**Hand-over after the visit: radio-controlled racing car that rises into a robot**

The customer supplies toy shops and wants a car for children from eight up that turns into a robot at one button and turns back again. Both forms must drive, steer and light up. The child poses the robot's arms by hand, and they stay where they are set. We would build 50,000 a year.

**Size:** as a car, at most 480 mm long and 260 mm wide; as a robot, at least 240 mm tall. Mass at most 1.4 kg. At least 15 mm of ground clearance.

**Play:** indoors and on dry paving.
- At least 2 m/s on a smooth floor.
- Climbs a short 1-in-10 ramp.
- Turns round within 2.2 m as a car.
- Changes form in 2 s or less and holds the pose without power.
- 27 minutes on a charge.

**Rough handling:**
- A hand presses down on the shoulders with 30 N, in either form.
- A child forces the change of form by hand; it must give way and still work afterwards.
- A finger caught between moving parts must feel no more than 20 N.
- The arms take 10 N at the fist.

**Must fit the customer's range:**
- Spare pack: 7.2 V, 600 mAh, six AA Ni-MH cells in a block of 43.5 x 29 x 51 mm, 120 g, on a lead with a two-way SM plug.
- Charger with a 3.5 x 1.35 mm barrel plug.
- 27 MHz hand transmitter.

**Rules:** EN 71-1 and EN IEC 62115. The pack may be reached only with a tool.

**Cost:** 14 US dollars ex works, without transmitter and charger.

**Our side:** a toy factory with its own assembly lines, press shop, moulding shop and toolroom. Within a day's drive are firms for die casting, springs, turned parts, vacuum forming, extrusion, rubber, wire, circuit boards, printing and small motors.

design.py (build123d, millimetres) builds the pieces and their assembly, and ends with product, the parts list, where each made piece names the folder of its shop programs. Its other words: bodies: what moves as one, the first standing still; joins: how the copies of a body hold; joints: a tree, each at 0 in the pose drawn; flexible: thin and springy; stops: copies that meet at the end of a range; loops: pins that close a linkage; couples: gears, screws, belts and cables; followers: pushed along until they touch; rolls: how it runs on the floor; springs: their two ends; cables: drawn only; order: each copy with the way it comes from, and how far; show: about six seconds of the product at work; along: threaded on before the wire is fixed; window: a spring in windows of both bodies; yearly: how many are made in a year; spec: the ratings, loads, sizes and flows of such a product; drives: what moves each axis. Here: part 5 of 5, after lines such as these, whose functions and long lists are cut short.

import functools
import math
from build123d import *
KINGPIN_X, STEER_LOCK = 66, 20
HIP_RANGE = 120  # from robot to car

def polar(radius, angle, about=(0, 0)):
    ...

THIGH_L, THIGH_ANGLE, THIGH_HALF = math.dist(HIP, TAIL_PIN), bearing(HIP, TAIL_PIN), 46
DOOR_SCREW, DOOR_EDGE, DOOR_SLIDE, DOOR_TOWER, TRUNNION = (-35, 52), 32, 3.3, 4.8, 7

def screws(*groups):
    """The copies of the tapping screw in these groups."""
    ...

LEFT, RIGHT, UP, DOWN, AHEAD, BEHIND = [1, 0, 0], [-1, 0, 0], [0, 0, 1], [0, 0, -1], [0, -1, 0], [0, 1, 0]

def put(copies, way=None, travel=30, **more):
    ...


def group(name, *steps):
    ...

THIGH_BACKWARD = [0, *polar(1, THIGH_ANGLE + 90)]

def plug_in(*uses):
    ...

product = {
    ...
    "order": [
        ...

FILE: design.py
        put("Battery", path=[[0, *polar(36, THIGH_ANGLE + 90)], [0, 0, 30], [100, 0, 0]]), put("@door", path=[[-DOOR_SLIDE, 0, 0], [0, *polar(17.5, THIGH_ANGLE + 90)], [0, 0, 30], [100, 0, 0]]),
        put("Door screw", THIGH_BACKWARD),  # its thread passes through the keeper, which holds it from then on
        put("@bonnet", path=[[0, 0, 3], [0, -90, 0]]), put("Nose pin", LEFT, 100),
        put("@left flank", LEFT, 40), put(screws("left flank"), LEFT), put("@right flank", RIGHT, 40), put(screws("right flank"), RIGHT),
        put("Front wing", DOWN, 40), put("@steering", DOWN, 70), put(screws("nose"), DOWN, 50), put(screws("wishbones"), UP), put(screws("front wing"), DOWN), *plug_in("steering motor"),
        put("Yoke lower", UP, 50), put("Cable tie-3", in_place="tied"), put("Shoulder pin", LEFT, 70), put("Rod pin-2", path=[[-6, 0, 0], [0, 0, 30]]), put("@left arm", UP, 80), put("@right arm", UP, 80),
        group("shoulders", put("Yoke upper"), put("@head", UP), put(screws("head"), DOWN, 40), *plug_in("head end")), put("@shoulders", UP, 60),  # plugged while it is held beside the yoke; the lead's loop then lies in the drum
        put(screws("yoke"), UP, 50), put(["Ribbed block-1", "Ribbed block-2"], UP, 50), put(screws("blocks"), UP), put("Back pack", BEHIND), put(screws("back pack"), BEHIND),
        put("@chest", AHEAD, 110), put(screws("chest"), AHEAD, 40), put("Exhaust back", BEHIND),
        group("exhaust", put("Exhaust"), put("Exhaust lens", AHEAD, 60), put("@Lamp board-2", AHEAD), put(screws("exhaust board"), AHEAD), *plug_in("exhaust end")), put("@exhaust", BEHIND, 40),  # plugged likewise
        put(screws("exhaust"), BEHIND, 50), put("Rear wing", UP, 40), put(screws("left strut"), LEFT), put(screws("right strut"), RIGHT),
        put("@wheel 1", LEFT, 50), put("Wheel screw-1", LEFT), put("@wheel 2", RIGHT, 50), put("Wheel screw-2", RIGHT),
        put("@wheel 3", LEFT, 50), put("Axle screw, nylon patch-1", LEFT), put("@wheel 4", RIGHT, 50), put("Axle screw, nylon patch-2", RIGHT),
    ],
    "show": [
        {"light": True, "move": {"steer": STEER_LOCK, "drive": 180}, "seconds": 0.7},
        {"move": {"steer": -STEER_LOCK, "drive": 360}, "seconds": 0.7},
        {"move": {"steer": 0, "hip": -HIP_RANGE}, "seconds": 1.5},
        {"move": {"drive": 0, "left shoulder": 30, "right shoulder": 30, "left elbow": -10, "right elbow": -10}, "seconds": 0.8},
        {"move": {"hip": 0, "left shoulder": 0, "right shoulder": 0, "left elbow": 0, "right elbow": 0}, "seconds": 1.5},
        {"move": {"left shoulder": -45, "right shoulder": 20, "left elbow": 30, "right elbow": -30}, "seconds": 0.8},
    ],
    "spec": {"grams": 1100, "size": [235, None, None], "volts": 7.2, "run_hours": 0.45, "use": "toy"},
}
